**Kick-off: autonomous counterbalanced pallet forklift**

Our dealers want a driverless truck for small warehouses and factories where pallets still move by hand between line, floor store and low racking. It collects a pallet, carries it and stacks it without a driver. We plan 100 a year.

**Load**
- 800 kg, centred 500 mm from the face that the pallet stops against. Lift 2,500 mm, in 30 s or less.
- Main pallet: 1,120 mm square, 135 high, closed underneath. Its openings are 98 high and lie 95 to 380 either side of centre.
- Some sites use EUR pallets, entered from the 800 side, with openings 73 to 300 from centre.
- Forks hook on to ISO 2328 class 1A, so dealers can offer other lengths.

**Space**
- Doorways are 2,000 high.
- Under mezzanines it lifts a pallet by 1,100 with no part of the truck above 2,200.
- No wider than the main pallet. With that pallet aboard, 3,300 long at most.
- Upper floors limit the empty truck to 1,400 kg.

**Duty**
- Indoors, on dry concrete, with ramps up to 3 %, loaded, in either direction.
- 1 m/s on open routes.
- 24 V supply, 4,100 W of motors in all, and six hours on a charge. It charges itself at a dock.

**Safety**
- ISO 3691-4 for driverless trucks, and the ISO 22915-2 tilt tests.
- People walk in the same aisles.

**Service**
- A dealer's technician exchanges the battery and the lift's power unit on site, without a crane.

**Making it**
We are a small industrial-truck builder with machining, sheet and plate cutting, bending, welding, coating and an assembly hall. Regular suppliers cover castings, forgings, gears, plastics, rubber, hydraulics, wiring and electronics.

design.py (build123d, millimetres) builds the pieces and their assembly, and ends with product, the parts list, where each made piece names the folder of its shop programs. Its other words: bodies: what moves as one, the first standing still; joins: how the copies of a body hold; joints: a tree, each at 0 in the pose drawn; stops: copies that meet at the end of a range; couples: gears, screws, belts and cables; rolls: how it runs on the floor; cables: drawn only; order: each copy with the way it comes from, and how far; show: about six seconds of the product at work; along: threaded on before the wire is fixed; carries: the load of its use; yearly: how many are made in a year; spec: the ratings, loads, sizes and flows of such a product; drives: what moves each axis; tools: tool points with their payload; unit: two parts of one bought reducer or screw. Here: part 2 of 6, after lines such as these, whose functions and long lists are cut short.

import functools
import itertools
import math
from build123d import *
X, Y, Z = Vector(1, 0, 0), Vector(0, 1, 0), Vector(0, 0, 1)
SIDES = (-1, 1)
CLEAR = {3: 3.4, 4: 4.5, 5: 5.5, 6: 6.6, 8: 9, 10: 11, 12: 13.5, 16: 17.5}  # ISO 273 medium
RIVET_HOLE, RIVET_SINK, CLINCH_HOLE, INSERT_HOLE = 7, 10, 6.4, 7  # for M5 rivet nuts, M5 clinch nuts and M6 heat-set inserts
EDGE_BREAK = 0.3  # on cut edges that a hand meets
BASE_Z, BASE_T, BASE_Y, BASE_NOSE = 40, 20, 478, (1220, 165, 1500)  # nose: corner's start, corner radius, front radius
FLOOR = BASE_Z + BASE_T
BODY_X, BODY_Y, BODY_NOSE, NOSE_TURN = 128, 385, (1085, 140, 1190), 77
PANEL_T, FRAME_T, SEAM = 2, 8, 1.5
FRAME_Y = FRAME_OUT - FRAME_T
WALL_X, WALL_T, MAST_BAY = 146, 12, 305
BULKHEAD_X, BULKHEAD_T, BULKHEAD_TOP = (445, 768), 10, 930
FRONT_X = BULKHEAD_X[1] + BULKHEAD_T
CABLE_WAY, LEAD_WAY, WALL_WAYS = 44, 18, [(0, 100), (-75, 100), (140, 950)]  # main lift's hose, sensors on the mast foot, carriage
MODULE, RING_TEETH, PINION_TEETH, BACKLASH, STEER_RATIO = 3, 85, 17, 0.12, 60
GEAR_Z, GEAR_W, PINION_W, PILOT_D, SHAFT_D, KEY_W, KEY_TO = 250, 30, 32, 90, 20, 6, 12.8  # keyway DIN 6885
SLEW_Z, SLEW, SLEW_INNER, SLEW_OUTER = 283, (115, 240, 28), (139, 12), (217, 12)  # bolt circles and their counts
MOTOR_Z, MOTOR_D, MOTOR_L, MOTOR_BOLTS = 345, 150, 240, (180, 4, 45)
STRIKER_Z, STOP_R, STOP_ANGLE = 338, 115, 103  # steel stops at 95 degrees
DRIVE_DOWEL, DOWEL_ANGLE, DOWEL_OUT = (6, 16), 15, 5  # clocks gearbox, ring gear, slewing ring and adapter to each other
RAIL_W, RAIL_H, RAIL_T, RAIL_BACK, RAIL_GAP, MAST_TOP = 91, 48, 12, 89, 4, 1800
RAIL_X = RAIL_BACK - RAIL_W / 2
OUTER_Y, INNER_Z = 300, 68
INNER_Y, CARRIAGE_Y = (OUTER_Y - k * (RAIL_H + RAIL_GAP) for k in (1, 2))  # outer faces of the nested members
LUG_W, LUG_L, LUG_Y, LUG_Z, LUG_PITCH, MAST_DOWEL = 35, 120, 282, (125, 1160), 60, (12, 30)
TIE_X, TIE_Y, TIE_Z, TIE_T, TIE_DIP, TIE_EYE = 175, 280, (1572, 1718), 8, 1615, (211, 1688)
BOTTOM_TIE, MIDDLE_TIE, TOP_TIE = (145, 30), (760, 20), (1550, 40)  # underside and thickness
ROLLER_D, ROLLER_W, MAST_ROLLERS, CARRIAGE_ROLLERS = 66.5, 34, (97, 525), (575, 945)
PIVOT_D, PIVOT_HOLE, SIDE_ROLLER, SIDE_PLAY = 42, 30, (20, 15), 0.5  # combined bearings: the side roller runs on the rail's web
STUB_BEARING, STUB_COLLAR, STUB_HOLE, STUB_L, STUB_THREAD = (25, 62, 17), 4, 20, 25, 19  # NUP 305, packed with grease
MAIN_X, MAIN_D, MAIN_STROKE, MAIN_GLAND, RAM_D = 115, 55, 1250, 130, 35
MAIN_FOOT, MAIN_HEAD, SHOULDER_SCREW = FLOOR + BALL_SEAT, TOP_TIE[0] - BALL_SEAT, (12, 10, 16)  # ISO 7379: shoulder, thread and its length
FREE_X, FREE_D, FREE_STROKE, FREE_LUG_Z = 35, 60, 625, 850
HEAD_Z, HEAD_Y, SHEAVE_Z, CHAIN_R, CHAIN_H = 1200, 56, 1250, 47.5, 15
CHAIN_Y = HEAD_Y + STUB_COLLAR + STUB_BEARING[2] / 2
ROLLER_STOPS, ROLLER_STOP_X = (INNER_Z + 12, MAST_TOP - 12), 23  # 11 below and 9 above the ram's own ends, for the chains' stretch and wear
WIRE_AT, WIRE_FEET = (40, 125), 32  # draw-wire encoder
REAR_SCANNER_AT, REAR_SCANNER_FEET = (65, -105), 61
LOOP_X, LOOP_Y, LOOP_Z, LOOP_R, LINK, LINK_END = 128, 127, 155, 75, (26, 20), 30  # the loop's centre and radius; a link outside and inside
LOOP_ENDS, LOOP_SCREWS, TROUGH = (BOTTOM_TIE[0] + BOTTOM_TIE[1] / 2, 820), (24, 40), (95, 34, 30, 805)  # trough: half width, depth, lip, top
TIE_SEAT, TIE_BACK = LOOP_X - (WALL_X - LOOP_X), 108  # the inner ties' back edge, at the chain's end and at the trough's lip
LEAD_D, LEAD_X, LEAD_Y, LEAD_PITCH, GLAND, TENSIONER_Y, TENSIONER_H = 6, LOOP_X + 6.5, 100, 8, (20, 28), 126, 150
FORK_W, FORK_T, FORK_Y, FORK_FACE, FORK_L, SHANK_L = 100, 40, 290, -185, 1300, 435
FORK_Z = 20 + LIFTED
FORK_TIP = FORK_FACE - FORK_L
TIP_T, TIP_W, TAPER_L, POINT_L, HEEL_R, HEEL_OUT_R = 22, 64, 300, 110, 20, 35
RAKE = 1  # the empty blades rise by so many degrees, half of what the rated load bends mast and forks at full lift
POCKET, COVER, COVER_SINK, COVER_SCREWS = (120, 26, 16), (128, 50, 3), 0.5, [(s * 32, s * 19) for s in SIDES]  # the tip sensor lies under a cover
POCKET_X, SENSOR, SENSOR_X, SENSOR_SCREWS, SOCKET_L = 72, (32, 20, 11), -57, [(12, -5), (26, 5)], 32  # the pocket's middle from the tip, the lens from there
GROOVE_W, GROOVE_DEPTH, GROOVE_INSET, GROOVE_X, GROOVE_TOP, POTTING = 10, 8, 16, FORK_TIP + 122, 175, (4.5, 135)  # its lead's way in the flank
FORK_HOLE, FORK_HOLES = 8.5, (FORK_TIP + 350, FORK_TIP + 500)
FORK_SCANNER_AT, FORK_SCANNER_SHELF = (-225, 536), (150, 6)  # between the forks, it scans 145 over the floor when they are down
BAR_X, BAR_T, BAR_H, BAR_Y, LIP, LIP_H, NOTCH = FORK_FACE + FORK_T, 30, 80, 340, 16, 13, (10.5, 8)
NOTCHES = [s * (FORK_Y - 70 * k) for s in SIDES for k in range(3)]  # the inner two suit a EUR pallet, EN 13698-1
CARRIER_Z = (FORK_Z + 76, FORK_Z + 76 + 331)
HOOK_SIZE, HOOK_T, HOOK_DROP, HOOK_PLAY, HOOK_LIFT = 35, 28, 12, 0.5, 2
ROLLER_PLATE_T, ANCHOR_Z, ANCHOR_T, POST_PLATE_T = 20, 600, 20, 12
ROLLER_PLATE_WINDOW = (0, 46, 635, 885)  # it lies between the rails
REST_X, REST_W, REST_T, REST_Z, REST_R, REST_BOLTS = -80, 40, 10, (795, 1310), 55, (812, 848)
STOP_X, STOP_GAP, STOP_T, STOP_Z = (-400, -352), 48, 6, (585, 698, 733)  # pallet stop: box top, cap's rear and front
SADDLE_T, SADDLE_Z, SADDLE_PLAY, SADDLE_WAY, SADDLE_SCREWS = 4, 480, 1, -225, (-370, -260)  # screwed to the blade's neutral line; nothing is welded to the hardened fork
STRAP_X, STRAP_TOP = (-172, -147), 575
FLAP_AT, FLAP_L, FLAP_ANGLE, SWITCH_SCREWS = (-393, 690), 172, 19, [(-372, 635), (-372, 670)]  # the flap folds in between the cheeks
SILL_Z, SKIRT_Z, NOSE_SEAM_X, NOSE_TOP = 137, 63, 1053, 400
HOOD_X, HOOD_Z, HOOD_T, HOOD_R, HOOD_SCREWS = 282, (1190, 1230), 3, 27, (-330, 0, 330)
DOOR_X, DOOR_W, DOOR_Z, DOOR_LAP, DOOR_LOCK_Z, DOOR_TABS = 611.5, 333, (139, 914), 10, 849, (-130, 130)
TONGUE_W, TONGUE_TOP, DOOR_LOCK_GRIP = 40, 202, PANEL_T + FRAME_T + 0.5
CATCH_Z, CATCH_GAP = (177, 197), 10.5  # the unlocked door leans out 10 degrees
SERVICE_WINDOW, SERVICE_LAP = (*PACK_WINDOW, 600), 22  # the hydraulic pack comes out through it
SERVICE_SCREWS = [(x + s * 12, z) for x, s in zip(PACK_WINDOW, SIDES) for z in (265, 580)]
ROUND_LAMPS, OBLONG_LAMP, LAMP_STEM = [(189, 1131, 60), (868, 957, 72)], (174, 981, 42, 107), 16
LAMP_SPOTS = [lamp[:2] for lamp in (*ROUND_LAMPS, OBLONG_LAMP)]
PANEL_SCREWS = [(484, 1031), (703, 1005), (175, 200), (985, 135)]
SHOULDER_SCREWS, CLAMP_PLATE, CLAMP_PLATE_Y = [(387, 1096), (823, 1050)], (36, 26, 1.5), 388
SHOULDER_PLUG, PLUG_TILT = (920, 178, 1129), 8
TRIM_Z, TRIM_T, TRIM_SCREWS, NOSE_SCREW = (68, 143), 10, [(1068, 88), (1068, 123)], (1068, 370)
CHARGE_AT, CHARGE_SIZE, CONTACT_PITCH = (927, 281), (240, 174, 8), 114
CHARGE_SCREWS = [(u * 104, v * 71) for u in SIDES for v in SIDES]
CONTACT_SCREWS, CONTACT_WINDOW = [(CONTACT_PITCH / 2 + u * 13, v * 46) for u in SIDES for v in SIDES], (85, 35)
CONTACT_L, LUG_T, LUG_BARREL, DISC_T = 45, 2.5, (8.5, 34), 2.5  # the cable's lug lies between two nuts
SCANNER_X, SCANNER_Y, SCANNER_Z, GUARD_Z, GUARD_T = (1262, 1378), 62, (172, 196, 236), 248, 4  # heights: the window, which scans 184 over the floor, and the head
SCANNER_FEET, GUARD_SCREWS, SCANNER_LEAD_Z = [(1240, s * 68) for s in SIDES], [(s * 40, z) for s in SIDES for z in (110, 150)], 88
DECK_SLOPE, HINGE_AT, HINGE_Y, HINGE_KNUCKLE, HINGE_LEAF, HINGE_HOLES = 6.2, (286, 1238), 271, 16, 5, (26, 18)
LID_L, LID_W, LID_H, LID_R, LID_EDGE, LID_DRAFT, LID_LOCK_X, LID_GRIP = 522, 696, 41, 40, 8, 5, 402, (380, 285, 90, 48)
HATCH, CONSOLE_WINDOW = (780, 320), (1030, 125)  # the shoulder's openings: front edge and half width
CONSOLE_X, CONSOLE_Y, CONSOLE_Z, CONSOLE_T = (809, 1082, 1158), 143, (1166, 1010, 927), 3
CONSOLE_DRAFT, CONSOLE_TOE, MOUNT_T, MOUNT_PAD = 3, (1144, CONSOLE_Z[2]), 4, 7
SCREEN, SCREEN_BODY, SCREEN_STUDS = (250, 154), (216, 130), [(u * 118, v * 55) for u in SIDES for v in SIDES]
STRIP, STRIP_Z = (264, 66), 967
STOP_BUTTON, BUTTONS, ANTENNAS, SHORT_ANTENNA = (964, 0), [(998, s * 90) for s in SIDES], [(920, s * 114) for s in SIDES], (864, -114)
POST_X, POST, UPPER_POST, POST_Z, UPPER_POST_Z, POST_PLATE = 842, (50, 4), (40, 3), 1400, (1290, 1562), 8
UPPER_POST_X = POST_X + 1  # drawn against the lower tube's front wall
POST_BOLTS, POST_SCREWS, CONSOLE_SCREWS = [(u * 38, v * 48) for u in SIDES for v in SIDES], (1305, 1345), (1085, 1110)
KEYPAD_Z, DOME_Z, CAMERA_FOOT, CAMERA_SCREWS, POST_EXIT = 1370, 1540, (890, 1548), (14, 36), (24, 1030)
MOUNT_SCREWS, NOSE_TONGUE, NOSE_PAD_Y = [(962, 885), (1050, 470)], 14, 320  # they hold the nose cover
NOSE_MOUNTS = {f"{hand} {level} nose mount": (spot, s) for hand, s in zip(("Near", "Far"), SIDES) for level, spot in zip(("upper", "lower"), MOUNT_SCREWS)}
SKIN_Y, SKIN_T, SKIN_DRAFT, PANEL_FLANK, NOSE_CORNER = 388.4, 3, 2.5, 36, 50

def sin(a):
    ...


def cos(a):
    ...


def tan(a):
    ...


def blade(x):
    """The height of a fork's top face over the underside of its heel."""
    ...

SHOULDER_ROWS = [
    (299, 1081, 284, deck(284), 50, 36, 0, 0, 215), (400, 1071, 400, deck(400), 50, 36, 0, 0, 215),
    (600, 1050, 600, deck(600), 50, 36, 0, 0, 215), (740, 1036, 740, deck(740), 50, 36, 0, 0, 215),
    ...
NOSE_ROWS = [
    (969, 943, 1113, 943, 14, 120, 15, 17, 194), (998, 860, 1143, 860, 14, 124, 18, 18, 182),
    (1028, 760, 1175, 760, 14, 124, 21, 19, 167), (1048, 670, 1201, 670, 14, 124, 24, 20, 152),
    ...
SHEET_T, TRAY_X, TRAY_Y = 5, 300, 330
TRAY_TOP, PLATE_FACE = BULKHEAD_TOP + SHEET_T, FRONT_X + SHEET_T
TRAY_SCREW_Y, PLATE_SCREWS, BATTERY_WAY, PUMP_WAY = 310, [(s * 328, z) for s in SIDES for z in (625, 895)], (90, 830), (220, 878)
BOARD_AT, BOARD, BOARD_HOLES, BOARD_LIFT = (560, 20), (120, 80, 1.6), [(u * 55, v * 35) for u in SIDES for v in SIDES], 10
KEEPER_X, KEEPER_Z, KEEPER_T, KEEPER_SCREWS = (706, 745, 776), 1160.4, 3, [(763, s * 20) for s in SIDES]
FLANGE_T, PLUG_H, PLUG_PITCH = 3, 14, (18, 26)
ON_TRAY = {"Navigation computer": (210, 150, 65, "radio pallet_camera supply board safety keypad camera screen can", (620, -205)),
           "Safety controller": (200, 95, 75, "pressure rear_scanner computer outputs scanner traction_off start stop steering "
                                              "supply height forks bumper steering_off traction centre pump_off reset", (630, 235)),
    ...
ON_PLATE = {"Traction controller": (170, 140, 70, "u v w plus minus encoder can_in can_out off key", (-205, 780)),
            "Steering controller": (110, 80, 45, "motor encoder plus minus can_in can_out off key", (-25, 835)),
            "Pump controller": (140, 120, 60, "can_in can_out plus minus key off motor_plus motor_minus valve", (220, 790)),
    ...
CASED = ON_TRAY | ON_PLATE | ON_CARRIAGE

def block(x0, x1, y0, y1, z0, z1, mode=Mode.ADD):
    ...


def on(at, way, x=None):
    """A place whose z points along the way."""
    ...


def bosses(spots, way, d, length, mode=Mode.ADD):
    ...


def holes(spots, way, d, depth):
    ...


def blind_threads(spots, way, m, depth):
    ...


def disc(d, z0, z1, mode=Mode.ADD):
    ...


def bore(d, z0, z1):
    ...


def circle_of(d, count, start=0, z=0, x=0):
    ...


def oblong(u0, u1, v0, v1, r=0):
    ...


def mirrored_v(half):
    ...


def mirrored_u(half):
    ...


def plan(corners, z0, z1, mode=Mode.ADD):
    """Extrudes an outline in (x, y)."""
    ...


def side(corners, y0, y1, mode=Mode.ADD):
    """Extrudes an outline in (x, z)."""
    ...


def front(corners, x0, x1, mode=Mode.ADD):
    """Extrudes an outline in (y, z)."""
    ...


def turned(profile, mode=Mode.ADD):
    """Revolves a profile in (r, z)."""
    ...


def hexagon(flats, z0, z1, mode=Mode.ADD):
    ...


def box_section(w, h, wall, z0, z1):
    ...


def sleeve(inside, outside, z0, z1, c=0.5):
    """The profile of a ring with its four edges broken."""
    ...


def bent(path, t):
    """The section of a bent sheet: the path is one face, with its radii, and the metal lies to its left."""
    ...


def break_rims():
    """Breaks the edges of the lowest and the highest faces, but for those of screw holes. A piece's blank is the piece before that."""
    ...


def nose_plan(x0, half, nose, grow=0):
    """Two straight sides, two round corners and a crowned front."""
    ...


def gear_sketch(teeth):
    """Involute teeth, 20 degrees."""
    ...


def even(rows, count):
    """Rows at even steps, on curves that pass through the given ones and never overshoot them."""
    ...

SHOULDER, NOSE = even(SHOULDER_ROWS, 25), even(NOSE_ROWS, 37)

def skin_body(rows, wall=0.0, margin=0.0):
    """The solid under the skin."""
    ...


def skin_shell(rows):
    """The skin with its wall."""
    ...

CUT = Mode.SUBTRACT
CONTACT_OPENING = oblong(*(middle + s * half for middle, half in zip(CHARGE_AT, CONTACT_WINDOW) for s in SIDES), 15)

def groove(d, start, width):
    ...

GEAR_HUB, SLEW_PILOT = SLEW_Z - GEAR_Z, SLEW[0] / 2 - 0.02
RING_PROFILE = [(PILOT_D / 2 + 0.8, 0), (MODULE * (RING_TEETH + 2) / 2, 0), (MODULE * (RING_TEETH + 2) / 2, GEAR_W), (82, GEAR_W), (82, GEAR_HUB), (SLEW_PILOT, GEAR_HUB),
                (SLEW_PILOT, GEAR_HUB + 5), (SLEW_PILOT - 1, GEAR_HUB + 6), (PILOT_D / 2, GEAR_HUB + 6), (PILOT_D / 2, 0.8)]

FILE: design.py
PINION_PROFILE = [(SHAFT_D / 2, 0), (MODULE * (PINION_TEETH + 2) / 2, 0), (MODULE * (PINION_TEETH + 2) / 2, PINION_W), (SHAFT_D / 2 + 0.5, PINION_W), (SHAFT_D / 2, PINION_W - 0.5)]
ADAPTER_Z = SLEW_Z + SLEW[2]
DOWEL_AT = circle_of(SLEW_INNER[0], 1, DOWEL_ANGLE)[0][:2]
ADAPTER_H, ADAPTER_R, ADAPTER_FLAT, ADAPTER_SINK = MOTOR_Z - ADAPTER_Z, 104, 103, (14, 9)
ADAPTER_PROFILE = [(PILOT_D / 2, -6), (SLEW_PILOT - 1, -6), (SLEW_PILOT, -5), (SLEW_PILOT, 0), (82, 0), (82, 20), (ADAPTER_R, 20), (ADAPTER_R, ADAPTER_H - 0.5),
                   (ADAPTER_R - 0.5, ADAPTER_H), (PILOT_D / 2 + 0.8, ADAPTER_H), (PILOT_D / 2, ADAPTER_H - 0.8)]


def make_ring_gear():
    with BuildPart() as part:
        extrude(gear_sketch(RING_TEETH), GEAR_W, dir=Z)
        bore(PILOT_D + 20, 0, GEAR_W)
        turned([(min(r, 90), z) for r, z in RING_PROFILE])
        holes(circle_of(*SLEW_INNER), Z, CLEAR[8], GEAR_HUB)
        holes([(*DOWEL_AT, 0)], Z, DRIVE_DOWEL[0], GEAR_HUB)
    return part.part


def make_steering_pinion():
    with BuildPart() as part:
        extrude(gear_sketch(PINION_TEETH), PINION_W, dir=Z)
        turned([(0, 0), PINION_PROFILE[0], *PINION_PROFILE[:2:-1], (0, PINION_W)], CUT)
        block(0, KEY_TO, -KEY_W / 2, KEY_W / 2, 0, PINION_W, CUT)
    return part.part


def make_motor_adapter():
    with BuildPart() as part:
        turned(ADAPTER_PROFILE)
        holes(circle_of(*SLEW_INNER), Z, CLEAR[8], ADAPTER_H)
        holes([(*DOWEL_AT, 0)], Z, DRIVE_DOWEL[0], ADAPTER_H)
        holes(circle_of(*SLEW_INNER, z=ADAPTER_H), -Z, *ADAPTER_SINK)
        holes(circle_of(*MOTOR_BOLTS), Z, 8, ADAPTER_H)
        block(ADAPTER_FLAT, ADAPTER_R + 1, -20, 20, 0, ADAPTER_H, CUT)  # the striker screw's head seats here
        blind_threads([(ADAPTER_FLAT, 0, STRIKER_Z - ADAPTER_Z)], -X, 8, 16)
    return part.part


# ================================================================ mast
def rail(length):
    half = RAIL_W / 2
    plan(mirrored_u([(half, 0), (half, RAIL_H), (half - RAIL_T, RAIL_H), (half - RAIL_T, RAIL_T)]), 0, length)
    break_rims()  # the sawn ends are filed


def make_outer_rail():
    with BuildPart() as part:
        rail(MAST_TOP - FLOOR)
    return part.part


def make_inner_rail():
    with BuildPart() as part:
        rail(MAST_TOP - INNER_Z)
        holes([(0, 0, z - INNER_Z) for z in MAST_ROLLERS], Y, PIVOT_HOLE, RAIL_T)
        holes([(ROLLER_STOP_X, 0, z - INNER_Z) for z in ROLLER_STOPS], Y, 10, RAIL_T)
    return part.part


def make_mast_foot():
    with BuildPart() as part:
        plan(oblong(-10, WALL_X - 1, -OUTER_Y - 3, OUTER_Y + 3, 3), 0, BASE_T)
        holes([(MAIN_X, 0, 0)], Z, CLEAR[12], BASE_T)
        holes([(WIRE_AT[0], WIRE_AT[1] + s * WIRE_FEET, 0) for s in SIDES], Z, 6, BASE_T)
        holes([(REAR_SCANNER_AT[0], REAR_SCANNER_AT[1] + s * REAR_SCANNER_FEET, 0) for s in SIDES], Z, 6, BASE_T)
    return part.part


def make_mast_lug():
    with BuildPart() as part:
        block(RAIL_BACK, WALL_X, -LUG_W / 2, LUG_W / 2, -LUG_L / 2, LUG_L / 2)
        blind_threads([(WALL_X, 0, s * LUG_PITCH / 2) for s in SIDES], -X, 16, 32)
        holes([(WALL_X, 0, 0)], -X, MAST_DOWEL[0], MAST_DOWEL[1] - WALL_T + 6)
    return part.part


def make_outer_tie():
    with BuildPart() as part:
        plan(bent(mirrored_v([(RAIL_BACK, -TIE_Y), (TIE_X, -TIE_Y, TIE_T + 10)]), TIE_T), *TIE_Z)
        front(mirrored_u([(115, TIE_DIP, 50), (170, 1665, 60), (188, TIE_Z[1])]), TIE_X - TIE_T, TIE_X, CUT)
        holes([(TIE_X, s * TIE_EYE[0], TIE_EYE[1]) for s in SIDES], -X, 24, TIE_T)  # lifting eyes
    return part.part


DUCT, DUCT_Y, DUCT_Z = (80, 30, 4), 283, (1288, 1545)


def make_cable_duct():  # for the leads of work lamps or sensors that a site wants on the mast head
    with BuildPart() as part:
        box_section(*DUCT, *DUCT_Z)
    return part.part


TIE_ROOT = 2  # the weld's root gap at the rail's flange tip, and the radius of the cut corner behind it
TIE_TIP = RAIL_H + TIE_ROOT - INNER_Y
INNER_TIE = mirrored_v([(FREE_X - 44, -40, 20), (24, -48, 10), (24, 34 - CARRIAGE_Y, 15), (78, 28 - CARRIAGE_Y, 10), (78, TIE_TIP), (RAIL_BACK, TIE_TIP, TIE_ROOT),
                        (RAIL_BACK, 8 - INNER_Y), (TIE_BACK, 8 - INNER_Y, 10), (TIE_BACK, -150), (TIE_SEAT, -130), (TIE_SEAT, -42, 6), (MAIN_X - 39, -20, 20)])


def make_bottom_tie():
    with BuildPart() as part:
        plan(INNER_TIE, 0, BOTTOM_TIE[1])
        holes([(FREE_X, 0, 0)], Z, CLEAR[12], BOTTOM_TIE[1])
        blind_threads([(TIE_SEAT, LOOP_Y - LOOP_R + y, BOTTOM_TIE[1] / 2) for y in LOOP_SCREWS], -X, 5, 12)
    return part.part


def make_middle_tie():
    with BuildPart() as part:
        plan(INNER_TIE, 0, MIDDLE_TIE[1])
        holes([(FREE_X, 0, 0)], Z, FREE_D + 1, MIDDLE_TIE[1])
        holes([(FREE_X + CHAIN_R, LEAD_Y, 0)], Z, GLAND[0], MIDDLE_TIE[1])  # M20 x 1.5, EN 60423
    return part.part


def make_top_tie():
    with BuildPart() as part:
        plan(mirrored_v([(92, -25), (104, -40), (104, 18 - CARRIAGE_Y), (RAIL_BACK, RAIL_H - INNER_Y), (RAIL_BACK, -INNER_Y + 8), (155, -INNER_Y + 8, 30)]), 0, TOP_TIE[1])
        holes([(MAIN_X, 0, 0)], Z, CLEAR[12], TOP_TIE[1])
    return part.part


STUB_JOURNAL, STUB_GROOVE = (STUB_BEARING[0] - 0.02) / 2, (23.9, STUB_COLLAR + STUB_BEARING[2], 1.3)  # g6; groove DIN 471
STUB_PROFILE = [(0, -8), (STUB_HOLE / 2 - 0.6, -8), (STUB_HOLE / 2 - 0.1, -7.5), (STUB_HOLE / 2 - 0.1, 0), (16, 0), (16, STUB_COLLAR), (STUB_JOURNAL, STUB_COLLAR),
                (STUB_JOURNAL, STUB_L - 0.5), (STUB_JOURNAL - 0.5, STUB_L), (0, STUB_L)]


def make_roller_stub():
    with BuildPart() as part:
        turned(STUB_PROFILE)
        groove(*STUB_GROOVE)
        blind_threads([(0, 0, STUB_L)], -Z, SHOULDER_SCREW[1], STUB_THREAD)  # the far one carries the cable pulley
    return part.part


def make_crosshead():
    with BuildPart() as part:
        block(-25, 25, -HEAD_Y, HEAD_Y, 0, 75)
        blind_threads([(0, 0, 0)], Z, 16, 24)
        holes([(0, -HEAD_Y, SHEAVE_Z - HEAD_Z)], Y, STUB_HOLE, 2 * HEAD_Y)
    return part.part


SHEAVE_BORE = (STUB_BEARING[1] - 0.03) / 2  # N7
SHEAVE_PROFILE = [(27, 1), (50.5, 1), (51, 1.5), (51, 23.5), (50.5, 24), (SHEAVE_BORE + 0.8, 24), (SHEAVE_BORE, 23.2), (SHEAVE_BORE, STUB_COLLAR), (27, STUB_COLLAR)]
SHEAVE_GROOVE = (2 * CHAIN_R - CHAIN_H, STUB_COLLAR, STUB_BEARING[2])  # for leaf chain LH1023, ISO 4347


def make_chain_sheave():
    with BuildPart() as part:
        turned(SHEAVE_PROFILE)
        groove(*SHEAVE_GROOVE)
    return part.part


PULLEY_AXLE, PULLEY_BORE, PULLEY_GROOVE = 30, SHOULDER_SCREW[0] + 0.2, LEAD_D + 0.5
PULLEY_R, PULLEY_Z = CHAIN_R + 5, (STUB_L + 0.3, STUB_L + PULLEY_AXLE - 0.3)
PULLEY_PROFILE = [(PULLEY_BORE / 2, PULLEY_Z[0]), (PULLEY_R - 0.5, PULLEY_Z[0]), (PULLEY_R, PULLEY_Z[0] + 0.5), (PULLEY_R, PULLEY_Z[1] - 0.5),
                  (PULLEY_R - 0.5, PULLEY_Z[1]), (PULLEY_BORE / 2, PULLEY_Z[1])]
PULLEY_ROOT, PULLEY_TRACKS = CHAIN_R - LEAD_D / 2, [LEAD_Y - HEAD_Y + s * LEAD_PITCH / 2 for s in SIDES]


def make_cable_pulley():  # it has the chain sheaves' radius, so the leads keep their length
    r = PULLEY_GROOVE / 2
    with BuildPart() as part:
        turned(PULLEY_PROFILE)
        for z in PULLEY_TRACKS:
            turned([(PULLEY_ROOT, z - r, r), (2 * CHAIN_R, z - r), (2 * CHAIN_R, z + r), (PULLEY_ROOT, z + r, r)], CUT)
    return part.part


# ================================================================ carriage and forks
BAR_BACK = BAR_X + BAR_T


def make_fork_bar(blank=False):
    """z = 0 is the lip's edge, x = 0 the face that the forks lie on; ISO 2328 class 1."""
    with BuildPart() as part:
        side([(0, 0), (0, -BAR_H), (BAR_T, -BAR_H), (BAR_T, -LIP_H), (LIP, -LIP_H), (LIP, 0)], -BAR_Y, BAR_Y)
        for y in NOTCHES:
            block(0, LIP, y - NOTCH[0] / 2, y + NOTCH[0] / 2, -NOTCH[1], 0, CUT)
        if not blank:
            break_rims()
    return part.part


def make_roller_plate():
    with BuildPart() as part:
        side([(BAR_BACK, 568), (-70, 525, 10), (74, 525, 15), (74, 980, 25), (0, 980, 25), (-50, 860, 20), (BAR_BACK, 860),
              (BAR_BACK, 790), (-45, 770, 25), (-45, 650, 20), (BAR_BACK, 640)], 0, ROLLER_PLATE_T)
        holes([(RAIL_X, 0, z) for z in CARRIAGE_ROLLERS], Y, PIVOT_HOLE, ROLLER_PLATE_T)
        side(oblong(*ROLLER_PLATE_WINDOW, 20), 0, ROLLER_PLATE_T, CUT)
    return part.part


PALLET_CAMERA_X, PALLET_CAMERA_FEET = -75, 58


def make_anchor_bar():
    end = CARRIAGE_Y - ROLLER_PLATE_T
    with BuildPart() as part:
        plan(mirrored_v([(BAR_BACK + 12, -end), (14, -end), (14, -56, 4), (FREE_X - 54, -46, 10)]), 0, ANCHOR_T)
        holes([(FREE_X - CHAIN_R, s * CHAIN_Y, 0) for s in SIDES], Z, CLEAR[12], ANCHOR_T)
        holes([(PALLET_CAMERA_X, s * PALLET_CAMERA_FEET, 0) for s in SIDES], Z, 6, ANCHOR_T)
        holes([(FREE_X - CHAIN_R, TENSIONER_Y, 0)], Z, 8, ANCHOR_T)
        holes([(unit_place("Fork sensor box") * Pos(u, v, -ANCHOR_Z)).position for u, v in feet("Fork sensor box")], -Z, 4, ANCHOR_T)
    return part.part


def make_carriage_post():
    with BuildPart() as part:
        side([(BAR_BACK, 572), (-68, 572, 6), (-68, 517, 5), (-20, 517, 5), (-20, 785, 5), (-58, 792, 6), (-58, 862, 5), (BAR_BACK, 862),
              (BAR_BACK, 790), (-68, 770, 15), (-68, 630, 15), (BAR_BACK, 625)], 0, POST_PLATE_T)
        holes([(REST_X, 0, z) for z in REST_BOLTS], Y, 10, POST_PLATE_T)
        holes([(-46, 0, 757)], Y, 12, POST_PLATE_T)
    return part.part


def make_fork_scanner_shelf():
    (x, z), (width, t) = FORK_SCANNER_AT, FORK_SCANNER_SHELF
    with BuildPart() as part:
        side(bent([(x - 55, z - t), (BAR_X, z - t, 2 * t), (BAR_X, CARRIER_Z[0] + BAR_H - 10)], t), -width / 2, width / 2)
        holes([(x, s * REAR_SCANNER_FEET, z) for s in SIDES], -Z, 6, t)
    return part.part


def make_backrest_hoop():
    with BuildPart() as part:
        front(bent(mirrored_u([(BAR_Y, REST_Z[0]), (BAR_Y, REST_Z[1], REST_R + REST_T / 2)]), REST_T), -REST_W / 2, REST_W / 2)
        holes([(0, -BAR_Y, z) for z in REST_BOLTS], Y, CLEAR[10], 2 * BAR_Y)
    return part.part


def make_backrest_panel():
    half, t = BAR_Y - REST_T - 0.1, 3
    with BuildPart() as part:
        front(mirrored_u([(half, 885), (half, REST_Z[1] - REST_T, REST_R - REST_T / 2)]), -t / 2, t / 2)
        for y in (-195, -65, 65, 195):
            front(oblong(y - 19, y + 19, 1080, 1268, 8), -t / 2, t / 2, CUT)
        for y in (-168, 0, 168):
            front(oblong(y - 46, y + 46, 925, 977, 12), -t / 2, t / 2, CUT)
    return part.part


TIP_POCKET = Pos(FORK_TIP + POCKET_X, 0, blade(FORK_TIP + POCKET_X)) * Rot(0, RAKE, 0)  # on the blade's top face
FORK_LOCK, SADDLE_SPOTS = (BAR_X + LIP / 2 + 2, 0, SHANK_L), [(x, -FORK_W / 2, blade(x) - FORK_T / 2) for x in SADDLE_SCREWS]


def fork_groove(top):
    """It runs along the flank near the neutral line, from behind the sensor's pocket round the heel and up the shank."""
    x, r, bend = FORK_FACE + GROOVE_INSET, GROOVE_W / 2, HEEL_R + GROOVE_INSET
    along = lambda u, s, corner: (u, blade(u) - GROOVE_INSET + s * r, corner)
    return [along(GROOVE_X - r, 1, r - 1), along(GROOVE_X - r, -1, r - 1), along(x + r, -1, bend + r), (x + r, top, r - 1), (x - r, top, r - 1), along(x - r, 1, bend - r)]


def make_fork_arm():
    """Bought from a fork forge: bent hot and upset at the heel, with hooks of its full width, crack-tested and proof-loaded; ISO 2330."""
    taper, lip = FORK_TIP + TAPER_L, CARRIER_Z[1] - FORK_Z
    hook = [(0, 0), (LIP + HOOK_PLAY, 0), (LIP + HOOK_PLAY, -HOOK_DROP), (HOOK_SIZE, -HOOK_DROP), (HOOK_SIZE, HOOK_T, 4), (0, HOOK_T)]
    with BuildPart() as part:
        side([(FORK_TIP, blade(FORK_TIP)), (FORK_TIP, blade(FORK_TIP) - TIP_T), (taper, blade(taper) - FORK_T), (BAR_X, blade(BAR_X) - FORK_T, HEEL_OUT_R),
              (BAR_X, SHANK_L), (FORK_FACE, SHANK_L), (FORK_FACE, FORK_T, HEEL_R)], -FORK_W / 2, FORK_W / 2)
        plan(mirrored_v([(FORK_TIP, -TIP_W / 2), (FORK_TIP + POINT_L, -FORK_W / 2), (BAR_X, -FORK_W / 2)]), -FORK_T, SHANK_L, Mode.INTERSECT)
        for z, s in ((CARRIER_Z[0] - HOOK_LIFT - FORK_Z, -1), (lip, 1)):
            side([(BAR_X + u, z + s * v, *r) for u, v, *r in hook], -FORK_W / 2, FORK_W / 2)
        holes([FORK_LOCK], -Z, 10, HOOK_T)
        side(fork_groove(GROOVE_TOP), FORK_W / 2 - GROOVE_DEPTH, FORK_W / 2, CUT)
        for length, width, depth in (POCKET, (COVER[0] + 1, COVER[1] + 1, COVER[2] + COVER_SINK)):
            with BuildSketch(Plane(TIP_POCKET).offset(-depth)):
                RectangleRounded(length, width, 5)
            extrude(amount=FORK_T, mode=CUT)
        with Locations(TIP_POCKET):
            holes([(SENSOR_X, 0, SENSOR[2] / 2 - POCKET[2])], -X, 10, POCKET_X)  # the sensor looks out through it
            blind_threads([(*p, 0) for p in COVER_SCREWS], -Z, 4, 13)
            holes([(SENSOR_X + u, v, 0) for u, v in SENSOR_SCREWS], -Z, 3, FORK_T)
        holes([(GROOVE_X, 0, blade(GROOVE_X) - GROOVE_INSET)], Y, 9, FORK_W / 2)
        blind_threads(SADDLE_SPOTS, Y, 6, 14)
        holes([(x, -FORK_W / 2, blade(x) - 0.7 * FORK_T) for x in FORK_HOLES], Y, FORK_HOLE, FORK_W)
    return part.part


def make_lead_potting():
    with BuildPart() as part:
        side(fork_groove(POTTING[1]), FORK_W / 2 - POTTING[0], FORK_W / 2)
    return part.part


def make_tip_cover():
    length, width, t = COVER
    with BuildPart() as part:
        plan(oblong(-length / 2, length / 2, -width / 2, width / 2, 5), -t, 0)
        with Locations(*COVER_SCREWS):
            CounterSinkHole(CLEAR[4] / 2, 4.5, t, 90)
    return part.part


def make_stop_saddle():
    """It lies over the blade, and passes a pallet's push on to the shank."""
    (nose, back), box, near, far = STOP_X, STOP_Z[0] - SADDLE_T, -FORK_W / 2, FORK_W / 2 + SADDLE_PLAY
    with BuildPart() as part:
        front(bent([(near, SADDLE_Z), (near, box, SADDLE_T), (far, box, SADDLE_T), (far, SADDLE_Z)], SADDLE_T), nose, STRAP_X[1])
        side(oblong(FORK_FACE, STRAP_X[1], STRAP_TOP - 15, STOP_Z[0]), -FORK_W, FORK_W, CUT)
        plan(oblong(nose, back, -STOP_GAP / 2 - STOP_T, STOP_GAP / 2 + STOP_T), box, STOP_Z[0], CUT)
        holes([(SADDLE_WAY, 0, box)], Z, LEAD_WAY, SADDLE_T)
        holes([(x, y, FORK_Z + z) for x, y, z in SADDLE_SPOTS], -Y, 7, SADDLE_T)
    return part.part


def make_heel_strap():
    with BuildPart() as part:
        side(oblong(*STRAP_X, SADDLE_Z, STRAP_TOP, 3), 0, SADDLE_T)
    return part.part


def make_stop_cheek():
    (nose, back), (_, cap_rear, cap_front) = STOP_X, STOP_Z
    with BuildPart() as part:
        side([(nose, FORK_Z + blade(nose)), (back, FORK_Z + blade(back)), (back, cap_rear, 8), (nose, cap_front, 3)], 0, STOP_T)
        holes([(x, 0, z) for x, z in SWITCH_SCREWS], Y, CLEAR[5], STOP_T)
    return part.part


def make_stop_cover():
    (nose, back), (box, cap_rear, cap_front), t = STOP_X, STOP_Z, 4
    with BuildPart() as part:
        side(bent([(back, box - SADDLE_T), (back, cap_rear, 6 + t), (nose + (back - nose) / 8, cap_front - (cap_front - cap_rear) / 8)], t), -STOP_GAP / 2, STOP_GAP / 2)
    return part.part


# ================================================================ covers
def side_panel():
    gap, door = SEAM, DOOR_W / 2 + SEAM
    rim = [(r[0] - gap, r[1]) for r in NOSE[::-1][4:-1:2]] + [(r[0] - gap, r[1] - gap) for r in SHOULDER[:13:-1]]
    side([(BODY_X, SILL_Z), (DOOR_X - door, SILL_Z), (DOOR_X - door, DOOR_Z[1] + gap, 20 + gap), (DOOR_X + door, DOOR_Z[1] + gap, 20 + gap), (DOOR_X + door, 122), (802, 122),
          (802, SKIRT_Z), (NOSE_SEAM_X - 0.5, SKIRT_Z), (NOSE_SEAM_X - 0.5, NOSE_TOP + 0.5), (BODY_NOSE[0], NOSE_TOP + 0.5), *rim,
          (SHOULDER[0][0] - gap, SHOULDER[0][1] - gap), (HOOD_X, HOOD_Z[0] - 0.5), (BODY_X, HOOD_Z[0] - 0.5)], 0, PANEL_T)
    holes([(x, 0, z) for x, z in LAMP_SPOTS], Y, LAMP_STEM + 1, PANEL_T)
    holes([(x, 0, z) for x, z in PANEL_SCREWS], Y, 7, PANEL_T)
    holes([(x, 0, z) for x, z in MOUNT_SCREWS], Y, 12.5, PANEL_T)


def make_near_side_panel():
    x, z = CHARGE_AT
    with BuildPart() as part:
        side_panel()
        side(CONTACT_OPENING, 0, PANEL_T, CUT)
        holes([(x + u, 0, z + v) for u, v in CHARGE_SCREWS], Y, 7, PANEL_T)
        holes([(x + u, 0, z + v) for u, v in CONTACT_SCREWS], Y, 5, PANEL_T)
    return part.part


def make_far_side_panel():
    with BuildPart() as part:
        side_panel()
        side(oblong(*SERVICE_WINDOW, 12), 0, PANEL_T, CUT)
        holes([(x, 0, z) for x, z in SERVICE_SCREWS], Y, 7, PANEL_T)
    return part.part


def make_service_cover():  # for the hydraulic pack
    with BuildPart() as part:
        side(oblong(*(edge + s * SERVICE_LAP for edge, s in zip(SERVICE_WINDOW, 2 * SIDES)), 12), 0, PANEL_T)
        holes([(x, 0, z) for x, z in SERVICE_SCREWS], Y, 7, PANEL_T)
    return part.part


def make_rear_hood():
    with BuildPart() as part:
        front(bent(mirrored_u([(BODY_Y, HOOD_Z[0]), (BODY_Y, HOOD_Z[1], HOOD_R + HOOD_T)]), HOOD_T), BODY_X, HOOD_X)
        plan(oblong(BODY_X - 20, WALL_X - 2, -MAST_BAY, MAST_BAY, 6), HOOD_Z[1] - HOOD_T, HOOD_Z[1], CUT)
        holes([(WALL_X + WALL_T / 2, y, HOOD_Z[1]) for y in HOOD_SCREWS], -Z, 7, HOOD_T)
        holes([(HINGE_AT[0] - HINGE_HOLES[0], s * HINGE_Y + u * HINGE_HOLES[1], HOOD_Z[1]) for s in SIDES for u in SIDES], -Z, CLINCH_HOLE, HOOD_T)
    return part.part


def make_lower_nose(blank=False):
    with BuildPart() as part:
        plan(bent(nose_plan(NOSE_SEAM_X, BODY_Y, BODY_NOSE), PANEL_T), SKIRT_Z, NOSE_TOP)
        if not blank:
            chamfer(part.edges().filter_by(Plane.XY) + part.edges().filter_by(Axis.Z).group_by(Axis.X)[0], EDGE_BREAK)
        holes([(x, -BODY_Y, z) for x, z in (*TRIM_SCREWS, NOSE_SCREW)], Y, 7, 2 * BODY_Y)
        front(mirrored_u([(82, SKIRT_Z), (82, 68), (30, 68), (30, 102)]), 1240, 1260, CUT)  # the scanner guard's foot and the scanner's lead
    return part.part


def make_corner_trim():
    """z = 0 is its middle, so that the far one is the same piece turned over."""
    start, corner = nose_plan(NOSE_SEAM_X, BODY_Y, BODY_NOSE, TRIM_T)[:2]
    run, half, middle = corner[2] * tan(NOSE_TURN / 2) + 6, (TRIM_Z[1] - TRIM_Z[0]) / 2, sum(TRIM_Z) / 2
    with BuildPart() as part:
        plan(bent([start, (corner[0] + 0.5, *corner[1:]), (corner[0] + 0.5 + run * cos(NOSE_TURN), corner[1] + run * sin(NOSE_TURN))], TRIM_T), -half, half)
        with Locations(*[on((x, -BODY_Y - TRIM_T, z - middle), -Y) for x, z in TRIM_SCREWS]):
            CounterSinkHole(CLEAR[6] / 2, 6.75, TRIM_T, 90)
    return part.part


def lock_sketch():
    """Cam lock cut-out: 19.2 with flats 16.2 apart."""
    with BuildSketch() as cut_out:
        Circle(9.6)
        Rectangle(20, 16.2, mode=Mode.INTERSECT)
    return cut_out.sketch


def lock_hole(at, way, t):
    extrude(on(at, way) * lock_sketch(), t, dir=way, mode=CUT)


def make_battery_door():
    notch = TONGUE_W / 2 + 4
    with BuildPart() as part:
        side(mirrored_u([(notch, TONGUE_TOP + 4, 22), (notch, DOOR_Z[0], 3), (DOOR_W / 2, DOOR_Z[0], 3), (DOOR_W / 2, DOOR_Z[1], 20)]), -PANEL_T, 0)
        lock_hole((0, 0, DOOR_LOCK_Z), -Y, PANEL_T)
    return part.part


def make_door_tab():  # hooks over the sill
    with BuildPart() as part:
        front(bent([(0, SILL_Z + 35), (0, SILL_Z, 3), (FRAME_T + 1.6, SILL_Z, 1.5), (FRAME_T + 1.6, SILL_Z - 10)], 1.5), -15, 15)
    return part.part


def make_door_catch():  # it passes behind the frame's tongue
    half, back = TONGUE_W / 2 + 6, FRAME_T + CATCH_GAP
    with BuildPart() as part:
        plan(bent(mirrored_u([(-half - 24, 0), (-half, 0, 3), (-half, back, 1.5)]), 1.5), *CATCH_Z)
    return part.part


SHOULDER_OPENING = mirrored_v([(200, -HATCH[1]), (HATCH[0], -HATCH[1], 30), (HATCH[0], -CONSOLE_WINDOW[1], 10), (CONSOLE_WINDOW[0], -CONSOLE_WINDOW[1], 20)])
PLUG_SPOTS, PLUG_WAY = [(SHOULDER_PLUG[0], s * SHOULDER_PLUG[1], SHOULDER_PLUG[2]) for s in SIDES], Vector(sin(PLUG_TILT), 0, cos(PLUG_TILT))


def make_shoulder_cover():
    with BuildPart() as part:
        add(skin_shell(SHOULDER))
        plan(SHOULDER_OPENING, 1000, 1250, CUT)
        holes([(x, -400, z) for x, z in SHOULDER_SCREWS], Y, 8, 800)
        holes([Vector(p) + PLUG_WAY * SKIN_T for p in PLUG_SPOTS], -PLUG_WAY, LEAD_WAY, 3 * SKIN_T)  # for further antennas
    return part.part


def make_clamp_plate():
    length, width, t = CLAMP_PLATE
    with BuildPart() as part:
        plan(oblong(-length / 2, length / 2, -width / 2, width / 2, 3), 0, t)
        bore(CLEAR[6], 0, t)
    return part.part


def make_nose_cover():
    x, z = NOSE_ROWS[-1][0] - 2, NOSE_ROWS[-1][1] - 1
    with BuildPart() as part:
        add(skin_shell(NOSE))
        side([(x - 20, z + NOSE_CORNER), (x - 20, z - 20), (x + NOSE_CORNER, z - 20), (x + NOSE_CORNER, z), (x, z, NOSE_CORNER), (x, z + NOSE_CORNER)], -400, 400, CUT)
    return part.part


@functools.cache
def inside_nose(gap):
    return skin_body(NOSE, SKIN_T + gap, 70)


def make_nose_mount(name):
    """A pad that is bonded into the nose cover, with a tongue that lies behind the side frame"""
    (x, z), s = NOSE_MOUNTS[name]
    with BuildPart() as near:
        block(x + 65, x + 160, -SKIN_Y, -NOSE_PAD_Y, z - 30, z + 30)
        add(inside_nose(6), mode=CUT)
        plan([(x - 14, NOSE_TONGUE - FRAME_Y), (x - 14, 4 - FRAME_Y), (x - 8, -FRAME_Y), (x + 130, -FRAME_Y), (x + 130, NOSE_TONGUE - FRAME_Y)], z - 14, z + 14)
        add(inside_nose(0.2), mode=Mode.INTERSECT)
        holes([(x, -FRAME_Y, z)], Y, INSERT_HOLE, NOSE_TONGUE)
    return near.part if s < 0 else mirror(near.part, Plane.XZ)


def lid_form(wall, below=0):
    """The lid's body a wall further in; its origin is on the hinge pin."""
    top, lean = -HINGE_KNUCKLE / 2, below * tan(LID_DRAFT)
    with BuildPart() as form:
        with BuildSketch(Plane.XY.offset(top - LID_H - below)):
            with Locations((LID_L / 2 - 1, 0)):
                RectangleRounded(LID_L + 2 * (lean - wall), LID_W + 2 * (lean - wall), LID_R + lean - wall)
        extrude(amount=LID_H + below - wall, taper=LID_DRAFT)
        fillet(form.edges().group_by(Axis.Z)[-1], LID_EDGE - wall)
    return form.part

def make_top_lid():
    (x, y, length, width), top = LID_GRIP, -HINGE_KNUCKLE / 2
    with BuildPart() as part:
        add(lid_form(0))
        add(lid_form(SKIN_T), mode=CUT)
        for s in SIDES:
            plan(oblong(x - length / 2, x + length / 2, s * y - width / 2, s * y + width / 2, 6), top - SKIN_T, top, CUT)  # for the pulls
            holes([(HINGE_HOLES[0], s * HINGE_Y + u * HINGE_HOLES[1], top) for u in SIDES], -Z, 6, SKIN_T)
        lock_hole((LID_LOCK_X, 0, top), -Z, SKIN_T)
    return part.part


def make_hinge_backing_plate():
    with BuildPart() as part:
        plan(oblong(-14, 40, -32, 32, 6), 0, PANEL_T)
        holes([(0, s * HINGE_HOLES[1], 0) for s in SIDES], Z, CLEAR[5], PANEL_T)
    return part.part


def make_lid_keeper():
    tip, web, foot = KEEPER_X
    with BuildPart() as part:
        side(bent([(tip, KEEPER_Z), (web, KEEPER_Z, KEEPER_T), (web, TRAY_TOP, 2 * KEEPER_T), (foot, TRAY_TOP)], KEEPER_T), -30, 30)
        holes([(*p, TRAY_TOP) for p in KEEPER_SCREWS], Z, CLEAR[4], KEEPER_T)
    return part.part


SCREEN_PLACE = on(((CONSOLE_X[1] + CONSOLE_X[2]) / 2, 0, (CONSOLE_Z[0] + CONSOLE_Z[1]) / 2), Vector(CONSOLE_Z[0] - CONSOLE_Z[1], 0, CONSOLE_X[2] - CONSOLE_X[1]).normalized(), Y)


def over_panel(row, y, gap):
    """The point (x, z) a gap over the skin's centre panel."""
    rx, rz, cx, cz, straight, corner, sag, rise, _ = row
    share = 1 + (rise + gap - sag * (y / (SKIN_Y - corner)) ** 2) / math.hypot(cx - rx, cz - rz)
    return rx + (cx - rx) * share, rz + (cz - rz) * share


CONSOLE_SEAT = [over_panel(row, CONSOLE_Y, SEAM) for row in even(SHOULDER_ROWS, 49)[34:]]
CONSOLE_HEEL = (CONSOLE_X[0] - 10, CONSOLE_SEAT[0][1])
CONSOLE_HOLES = [([STOP_BUTTON], 22.3), (BUTTONS, 16.3), ([*ANTENNAS, SHORT_ANTENNA], CLEAR[6])]  # 22.3: IEC 60947-5-1
POST_WAY = oblong(POST_X - POST[0] / 2 - 0.5, POST_X + POST[0] / 2 + 0.5, -POST[0] / 2 - 0.5, POST[0] / 2 + 0.5, 2 * POST[1])
SCREEN_CUT, SCREEN_Z = (SCREEN_BODY[0] + 4, 124), SCREEN_PLACE.position.Z  # seen from the front


def console_form(wall):
    """The console's body a wall further in, and longer at the bottom."""
    (rear, brow, nose), (top, chin, bottom), lean = CONSOLE_X, CONSOLE_Z, tan(CONSOLE_DRAFT)
    low = bottom - 30
    with BuildPart() as form:
        side([(rear - (top - low) * lean, low), (nose + (chin - low) * lean, low), (nose, chin, 14), (brow, top, 12), (rear, top, 7.5)], -2 * CONSOLE_Y, 2 * CONSOLE_Y)
        front(mirrored_u([(CONSOLE_Y + (chin - low) * lean, low), (CONSOLE_Y + (chin - top - 1) * lean, top + 1)]), 0, 2 * nose, Mode.INTERSECT)
        fillet([e for e in form.edges() if abs(e.center().Y) > CONSOLE_Y / 2 and e.center().Z > low + 1], 7)
        if wall:
            offset(amount=-wall)
    return form.part


def make_console():
    top, _, bottom = CONSOLE_Z
    with BuildPart() as part:
        add(console_form(0))
        add(console_form(CONSOLE_T), mode=CUT)
        block(700, 1200, -200, 200, 800, bottom, CUT)
        with BuildSketch(Plane.XZ) as seat:
            with BuildLine():
                for k in range(0, len(CONSOLE_SEAT) - 2, 2):
                    ThreePointArc(*CONSOLE_SEAT[k:k + 3])
                Polyline(CONSOLE_SEAT[-1], CONSOLE_TOE, (700, bottom), (700, CONSOLE_HEEL[1]), CONSOLE_SEAT[0])
            make_face()
        extrude(seat.sketch, 200, both=True, mode=CUT)
        plan(POST_WAY, top - CONSOLE_T, top, CUT)
        for spots, d in CONSOLE_HOLES:
            holes([(*p, top) for p in spots], -Z, d, CONSOLE_T)
        holes([(CONSOLE_X[2] + 2, 0, STRIP_Z + 20)], -X, 12, 2 * CONSOLE_T)
        front(oblong(-SCREEN_CUT[0] / 2, SCREEN_CUT[0] / 2, SCREEN_Z - SCREEN_CUT[1] / 2, SCREEN_Z + SCREEN_CUT[1] / 2, 7), *CONSOLE_X[1:], CUT)
        with Locations(SCREEN_PLACE):
            with Locations(*SCREEN_STUDS):
                Cylinder(CLEAR[4] / 2, 3 * CONSOLE_T, mode=CUT)
    return part.part


def make_console_mount():  # bonded under the console's top, screwed to the post
    face, tip, top, bottom, rib = POST_X - POST[0] / 2, STOP_BUTTON[0] - 24, CONSOLE_Z[0] - CONSOLE_T, CONSOLE_SCREWS[0] - 12, POST[0] / 2 + 2
    with BuildPart() as part:
        side([(face - MOUNT_T, top - MOUNT_T), (tip, top - MOUNT_T), (tip, top), (face - MOUNT_T, top, MOUNT_T)], -55, 55)
        plan(POST_WAY, top - MOUNT_T, top, CUT)
        side([(face, bottom), (face, top - MOUNT_T), (face - MOUNT_T, top - MOUNT_T), (face - MOUNT_T, CONSOLE_SCREWS[1] + 18), (face - MOUNT_PAD, CONSOLE_SCREWS[1] + 12),
              (face - MOUNT_PAD, bottom)], -rib - MOUNT_T, rib + MOUNT_T)
        for s in SIDES:  # the ribs take a blow on the stop button
            side([(face, bottom), (tip, top - MOUNT_T - 3), (tip, top - MOUNT_T), (face, top - MOUNT_T)], s * rib, s * (rib + MOUNT_T))
        holes([(face, 0, z) for z in CONSOLE_SCREWS], -X, 6, MOUNT_PAD)
    return part.part


def rivet_nut_holes(x, heights, way, wall):
    with Locations(*[on((x, 0, z), way) for z in heights]):
        CounterSinkHole(RIVET_HOLE / 2, RIVET_SINK / 2, wall, 90)


def make_lower_post():
    size, wall = POST
    with BuildPart() as part:
        box_section(size, size, wall, BULKHEAD_TOP + POST_PLATE, POST_Z)
        break_rims()
        rivet_nut_holes(-size / 2, CONSOLE_SCREWS, -X, wall)
        holes([(-size / 2, 0, POST_EXIT[1])], X, POST_EXIT[0], wall)  # cables to the tray
        holes([(size / 2, 0, z) for z in POST_SCREWS], -X, CLEAR[5], wall)
        holes([(0, -size / 2, KEYPAD_Z)], Y, 10, wall)
    return part.part


def make_post_flange():
    with BuildPart() as part:
        plan(oblong(-52, 52, -62, 62, 10), 0, POST_PLATE)
        holes([(*p, 0) for p in POST_BOLTS], Z, CLEAR[8], POST_PLATE)
        bore(32, 0, POST_PLATE)
    return part.part


def make_upper_post():
    size, wall = UPPER_POST
    with BuildPart() as part:
        box_section(size, size, wall, *UPPER_POST_Z)
        rivet_nut_holes(size / 2, POST_SCREWS, X, wall)
        holes([(0, -size / 2, DOME_Z)], Y, 10, wall)
        holes([(0, -size / 2, KEYPAD_Z)], Y, 14, wall)
        holes([(0, size / 2, DOME_Z - 20)], -Y, 9, wall)  # camera's lead
    return part.part


def make_post_cap():
    half = UPPER_POST[0] / 2
    with BuildPart() as part:
        plan(oblong(-half, half, -half, half, 2 * UPPER_POST[1]), 0, POST_PLATE)
        bore(16, 0, POST_PLATE)
    return part.part


def make_camera_bracket():
    x, (foot, top) = UPPER_POST_X + UPPER_POST[0] / 2, CAMERA_FOOT
    with BuildPart() as part:
        side([(x, 1455), (foot + 12, 1500, 10), (foot + 14, top, 2), (x, top)], -POST_PLATE / 2, POST_PLATE / 2)
        holes([(foot, POST_PLATE / 2, top - drop) for drop in CAMERA_SCREWS], -Y, 5, POST_PLATE)
        holes([(x + 9, POST_PLATE / 2, 1480)], -Y, 6, POST_PLATE)  # for a cable tie
    return part.part


def make_scanner_guard():
    """It carries the scanner; its foot is screwed down from above, inside the nose."""
    (back, tip), heel = SCANNER_X, SCANNER_FEET[0][0] - 10
    with BuildPart() as part:
        side(bent([(heel, FLOOR), (back, FLOOR, 2 * GUARD_T), (back, GUARD_Z - GUARD_T, GUARD_T), (tip, GUARD_Z - GUARD_T)], GUARD_T), -80, 80)
        plan(mirrored_v([(heel, -80), (tip, -80, 72)]), FLOOR, GUARD_Z, Mode.INTERSECT)
        holes([(back, *p) for p in GUARD_SCREWS], -X, CLEAR[5], GUARD_T)
        holes([(back, 0, SCANNER_LEAD_Z)], -X, LEAD_WAY, GUARD_T)
        holes([(*p, FLOOR) for p in SCANNER_FEET], Z, 7, GUARD_T)
    return part.part


def make_charging_plate():
    w, h, t = CHARGE_SIZE
    with BuildPart() as part:
        plan(oblong(-w / 2, w / 2, -h / 2, h / 2, 4), 0, t)
        holes([(s * CONTACT_PITCH / 2, 0, 0) for s in SIDES], Z, 10.5, t)
        holes([(0, -45, 0)], Z, 8, t)
        with Locations(*[(*p, t) for p in CHARGE_SCREWS]):
            CounterSinkHole(CLEAR[6] / 2, 6.75, t, 90)
        with Locations(*[(*p, t) for p in CONTACT_SCREWS]):
            CounterSinkHole(CLEAR[4] / 2, 4.5, t, 90)
    return part.part


CONTACT_PROFILE = [(0, -CONTACT_L), (4, -CONTACT_L), (5, 1 - CONTACT_L), (5, 0), (12, 0), (12, 2), (11, 3), (0, 3)]


def make_charging_contact():
    with BuildPart() as part:
        turned(CONTACT_PROFILE)
    return part.part


# ================================================================ electrics
def feet(name):
    length, width = CASED[name][:2]
    return [(u * (length / 2 + 6), v * (width / 2 - 10)) for u in SIDES for v in (SIDES if width > 80 else (0,))]


def plugs(name):
    """Each plug's place on its unit, in one row or two."""
    length, _, height, leads, _ = CASED[name]
    rows = math.ceil(len(leads.split()) * PLUG_PITCH[0] / length)
    count = math.ceil(len(leads.split()) / rows)
    return {lead: ((k % count + 0.5) * length / count - length / 2, (k // count - (rows - 1) / 2) * PLUG_PITCH[1], height) for k, lead in enumerate(leads.split())}


def unit_holes(units):
    return [(unit[4][0] + u, unit[4][1] + v, 0) for name, unit in units.items() for u, v in feet(name)]


def make_electronics_tray():
    with BuildPart() as part:
        plan(oblong(TRAY_X, FRONT_X + 6, -TRAY_Y, TRAY_Y, 10), 0, SHEET_T)
        holes(unit_holes(ON_TRAY) + [(*p, 0) for p in KEEPER_SCREWS], Z, 4, SHEET_T)
        holes([(BOARD_AT[0] + u, BOARD_AT[1] + v, 0) for u, v in BOARD_HOLES], Z, 3, SHEET_T)
        holes([(x + BULKHEAD_T / 2, s * TRAY_SCREW_Y, 0) for x in BULKHEAD_X for s in SIDES], Z, 6, SHEET_T)
    return part.part


def make_controller_plate():
    with BuildPart() as part:
        plan(oblong(-342, 342, 610, 910, 10), 0, SHEET_T)
        holes(unit_holes(ON_PLATE), Z, 4, SHEET_T)
        holes([(*p, 0) for p in PLATE_SCREWS], Z, 7, SHEET_T)
        holes([(*BATTERY_WAY, 0), (*PUMP_WAY, 0)], Z, CABLE_WAY, SHEET_T)
    return part.part


def make_output_board():
    length, width, t = BOARD
    with BuildPart() as part:
        plan(oblong(-length / 2, length / 2, -width / 2, width / 2), 0, t)
        holes([(*p, 0) for p in BOARD_HOLES], Z, 3.2, t)
    return part.part


# ================================================================ bought: standard parts
FLATS = {3: 5.5, 4: 7, 5: 8, 6: 10, 8: 13, 10: 16, 12: 18, 16: 24, 20: 30}
SOCKET = {3: 2.5, 4: 3, 5: 4, 6: 5, 8: 6, 10: 8, 12: 10}
NUT_H = {4: 3.2, 5: 4.7, 6: 5.2, 8: 6.8, 10: 8.4, 12: 10.8, 20: 18}
WASHER = {5: (5.3, 10, 1), 6: (6.4, 12, 1.6), 10: (10.5, 20, 2), 20: (21, 37, 3)}
RIVET_NUT = [(2.8, 0), (RIVET_SINK / 2, 0), (RIVET_HOLE / 2, (RIVET_HOLE - RIVET_SINK) / 2), (RIVET_HOLE / 2, -11), (2.5, -11), (2.5, -5), (2.8, -5)]
CLINCH_NUT = [(2.5, 2), (4.35, 2), (4.35, 0), (CLINCH_HOLE / 2, 0), (CLINCH_HOLE / 2, -0.9), (2.5, -0.9)]
INSERT = oblong(3, INSERT_HOLE / 2, -12, 0)


@functools.cache
def make_standard(name):
    """A screw, rod, nut or washer by its name, such as ISO4762 M8x25."""
    norm, size = name.split(" M")
    d, length = (*map(int, size.split("x")), 0)[:2]
    with BuildPart() as part:
        if length:
            turned([(0, 0), (0, -length), (0.4 * d, -length), (d / 2, 0.1 * d - length), (d / 2, 0)])
        if norm == "ISO4762":
            disc(8.5 if d == 5 else FLATS[d], 0, d)
            hexagon(SOCKET[d], 0.45 * d, d, CUT)
        elif norm == "ISO7380":
            r, h = {4: 3.8, 5: 4.75, 6: 5.25, 8: 7, 10: 8.75}[d], 0.55 * d
            turned([(0, 0), (r, 0), (r, 0.2 * h), (0.78 * r, 0.72 * h, 0.6 * d), (0.42 * r, h), (0, h)])
            hexagon(0.6 * d, 0.3 * h, h, CUT)
        elif norm == "ISO10642":
            turned([(0, 0), (0, -0.62 * d), (d / 2, -0.62 * d), (1.12 * d, 0)])
            hexagon(0.65 * d, -0.45 * d, 0, CUT)
        elif norm == "ISO4026":
            hexagon(d / 2, -d / 2, 0, CUT)
        elif norm == "ISO4017":
            hexagon(FLATS[d], 0, {12: 7.5, 16: 10}[d])
        elif norm == "ISO4032":
            hexagon(FLATS[d], 0, NUT_H[d])
            bore(d, 0, NUT_H[d])
        elif norm == "ISO7089":
            disc(WASHER[d][1], 0, WASHER[d][2])
            bore(WASHER[d][0], 0, WASHER[d][2])
    return part.part


def make_ring(inside, outside, z0, z1):
    """One ring of a bearing, or a washer."""
    with BuildPart() as part:
        turned(sleeve(inside, outside, z0, z1, 0.3))
    return part.part


def make_circlip(d, start, width):
    with BuildPart() as part:
        disc(d + 6, start, start + width - 0.1)
        bosses([(d / 2 + 2, s * 4, start) for s in SIDES], Z, 5, width - 0.1)
        holes([(d / 2 + 2, s * 4, start) for s in SIDES], Z, 2, width)
        bore(d, start, start + width)
        block(0, d, -1.6, 1.6, start, start + width, CUT)
    return part.part
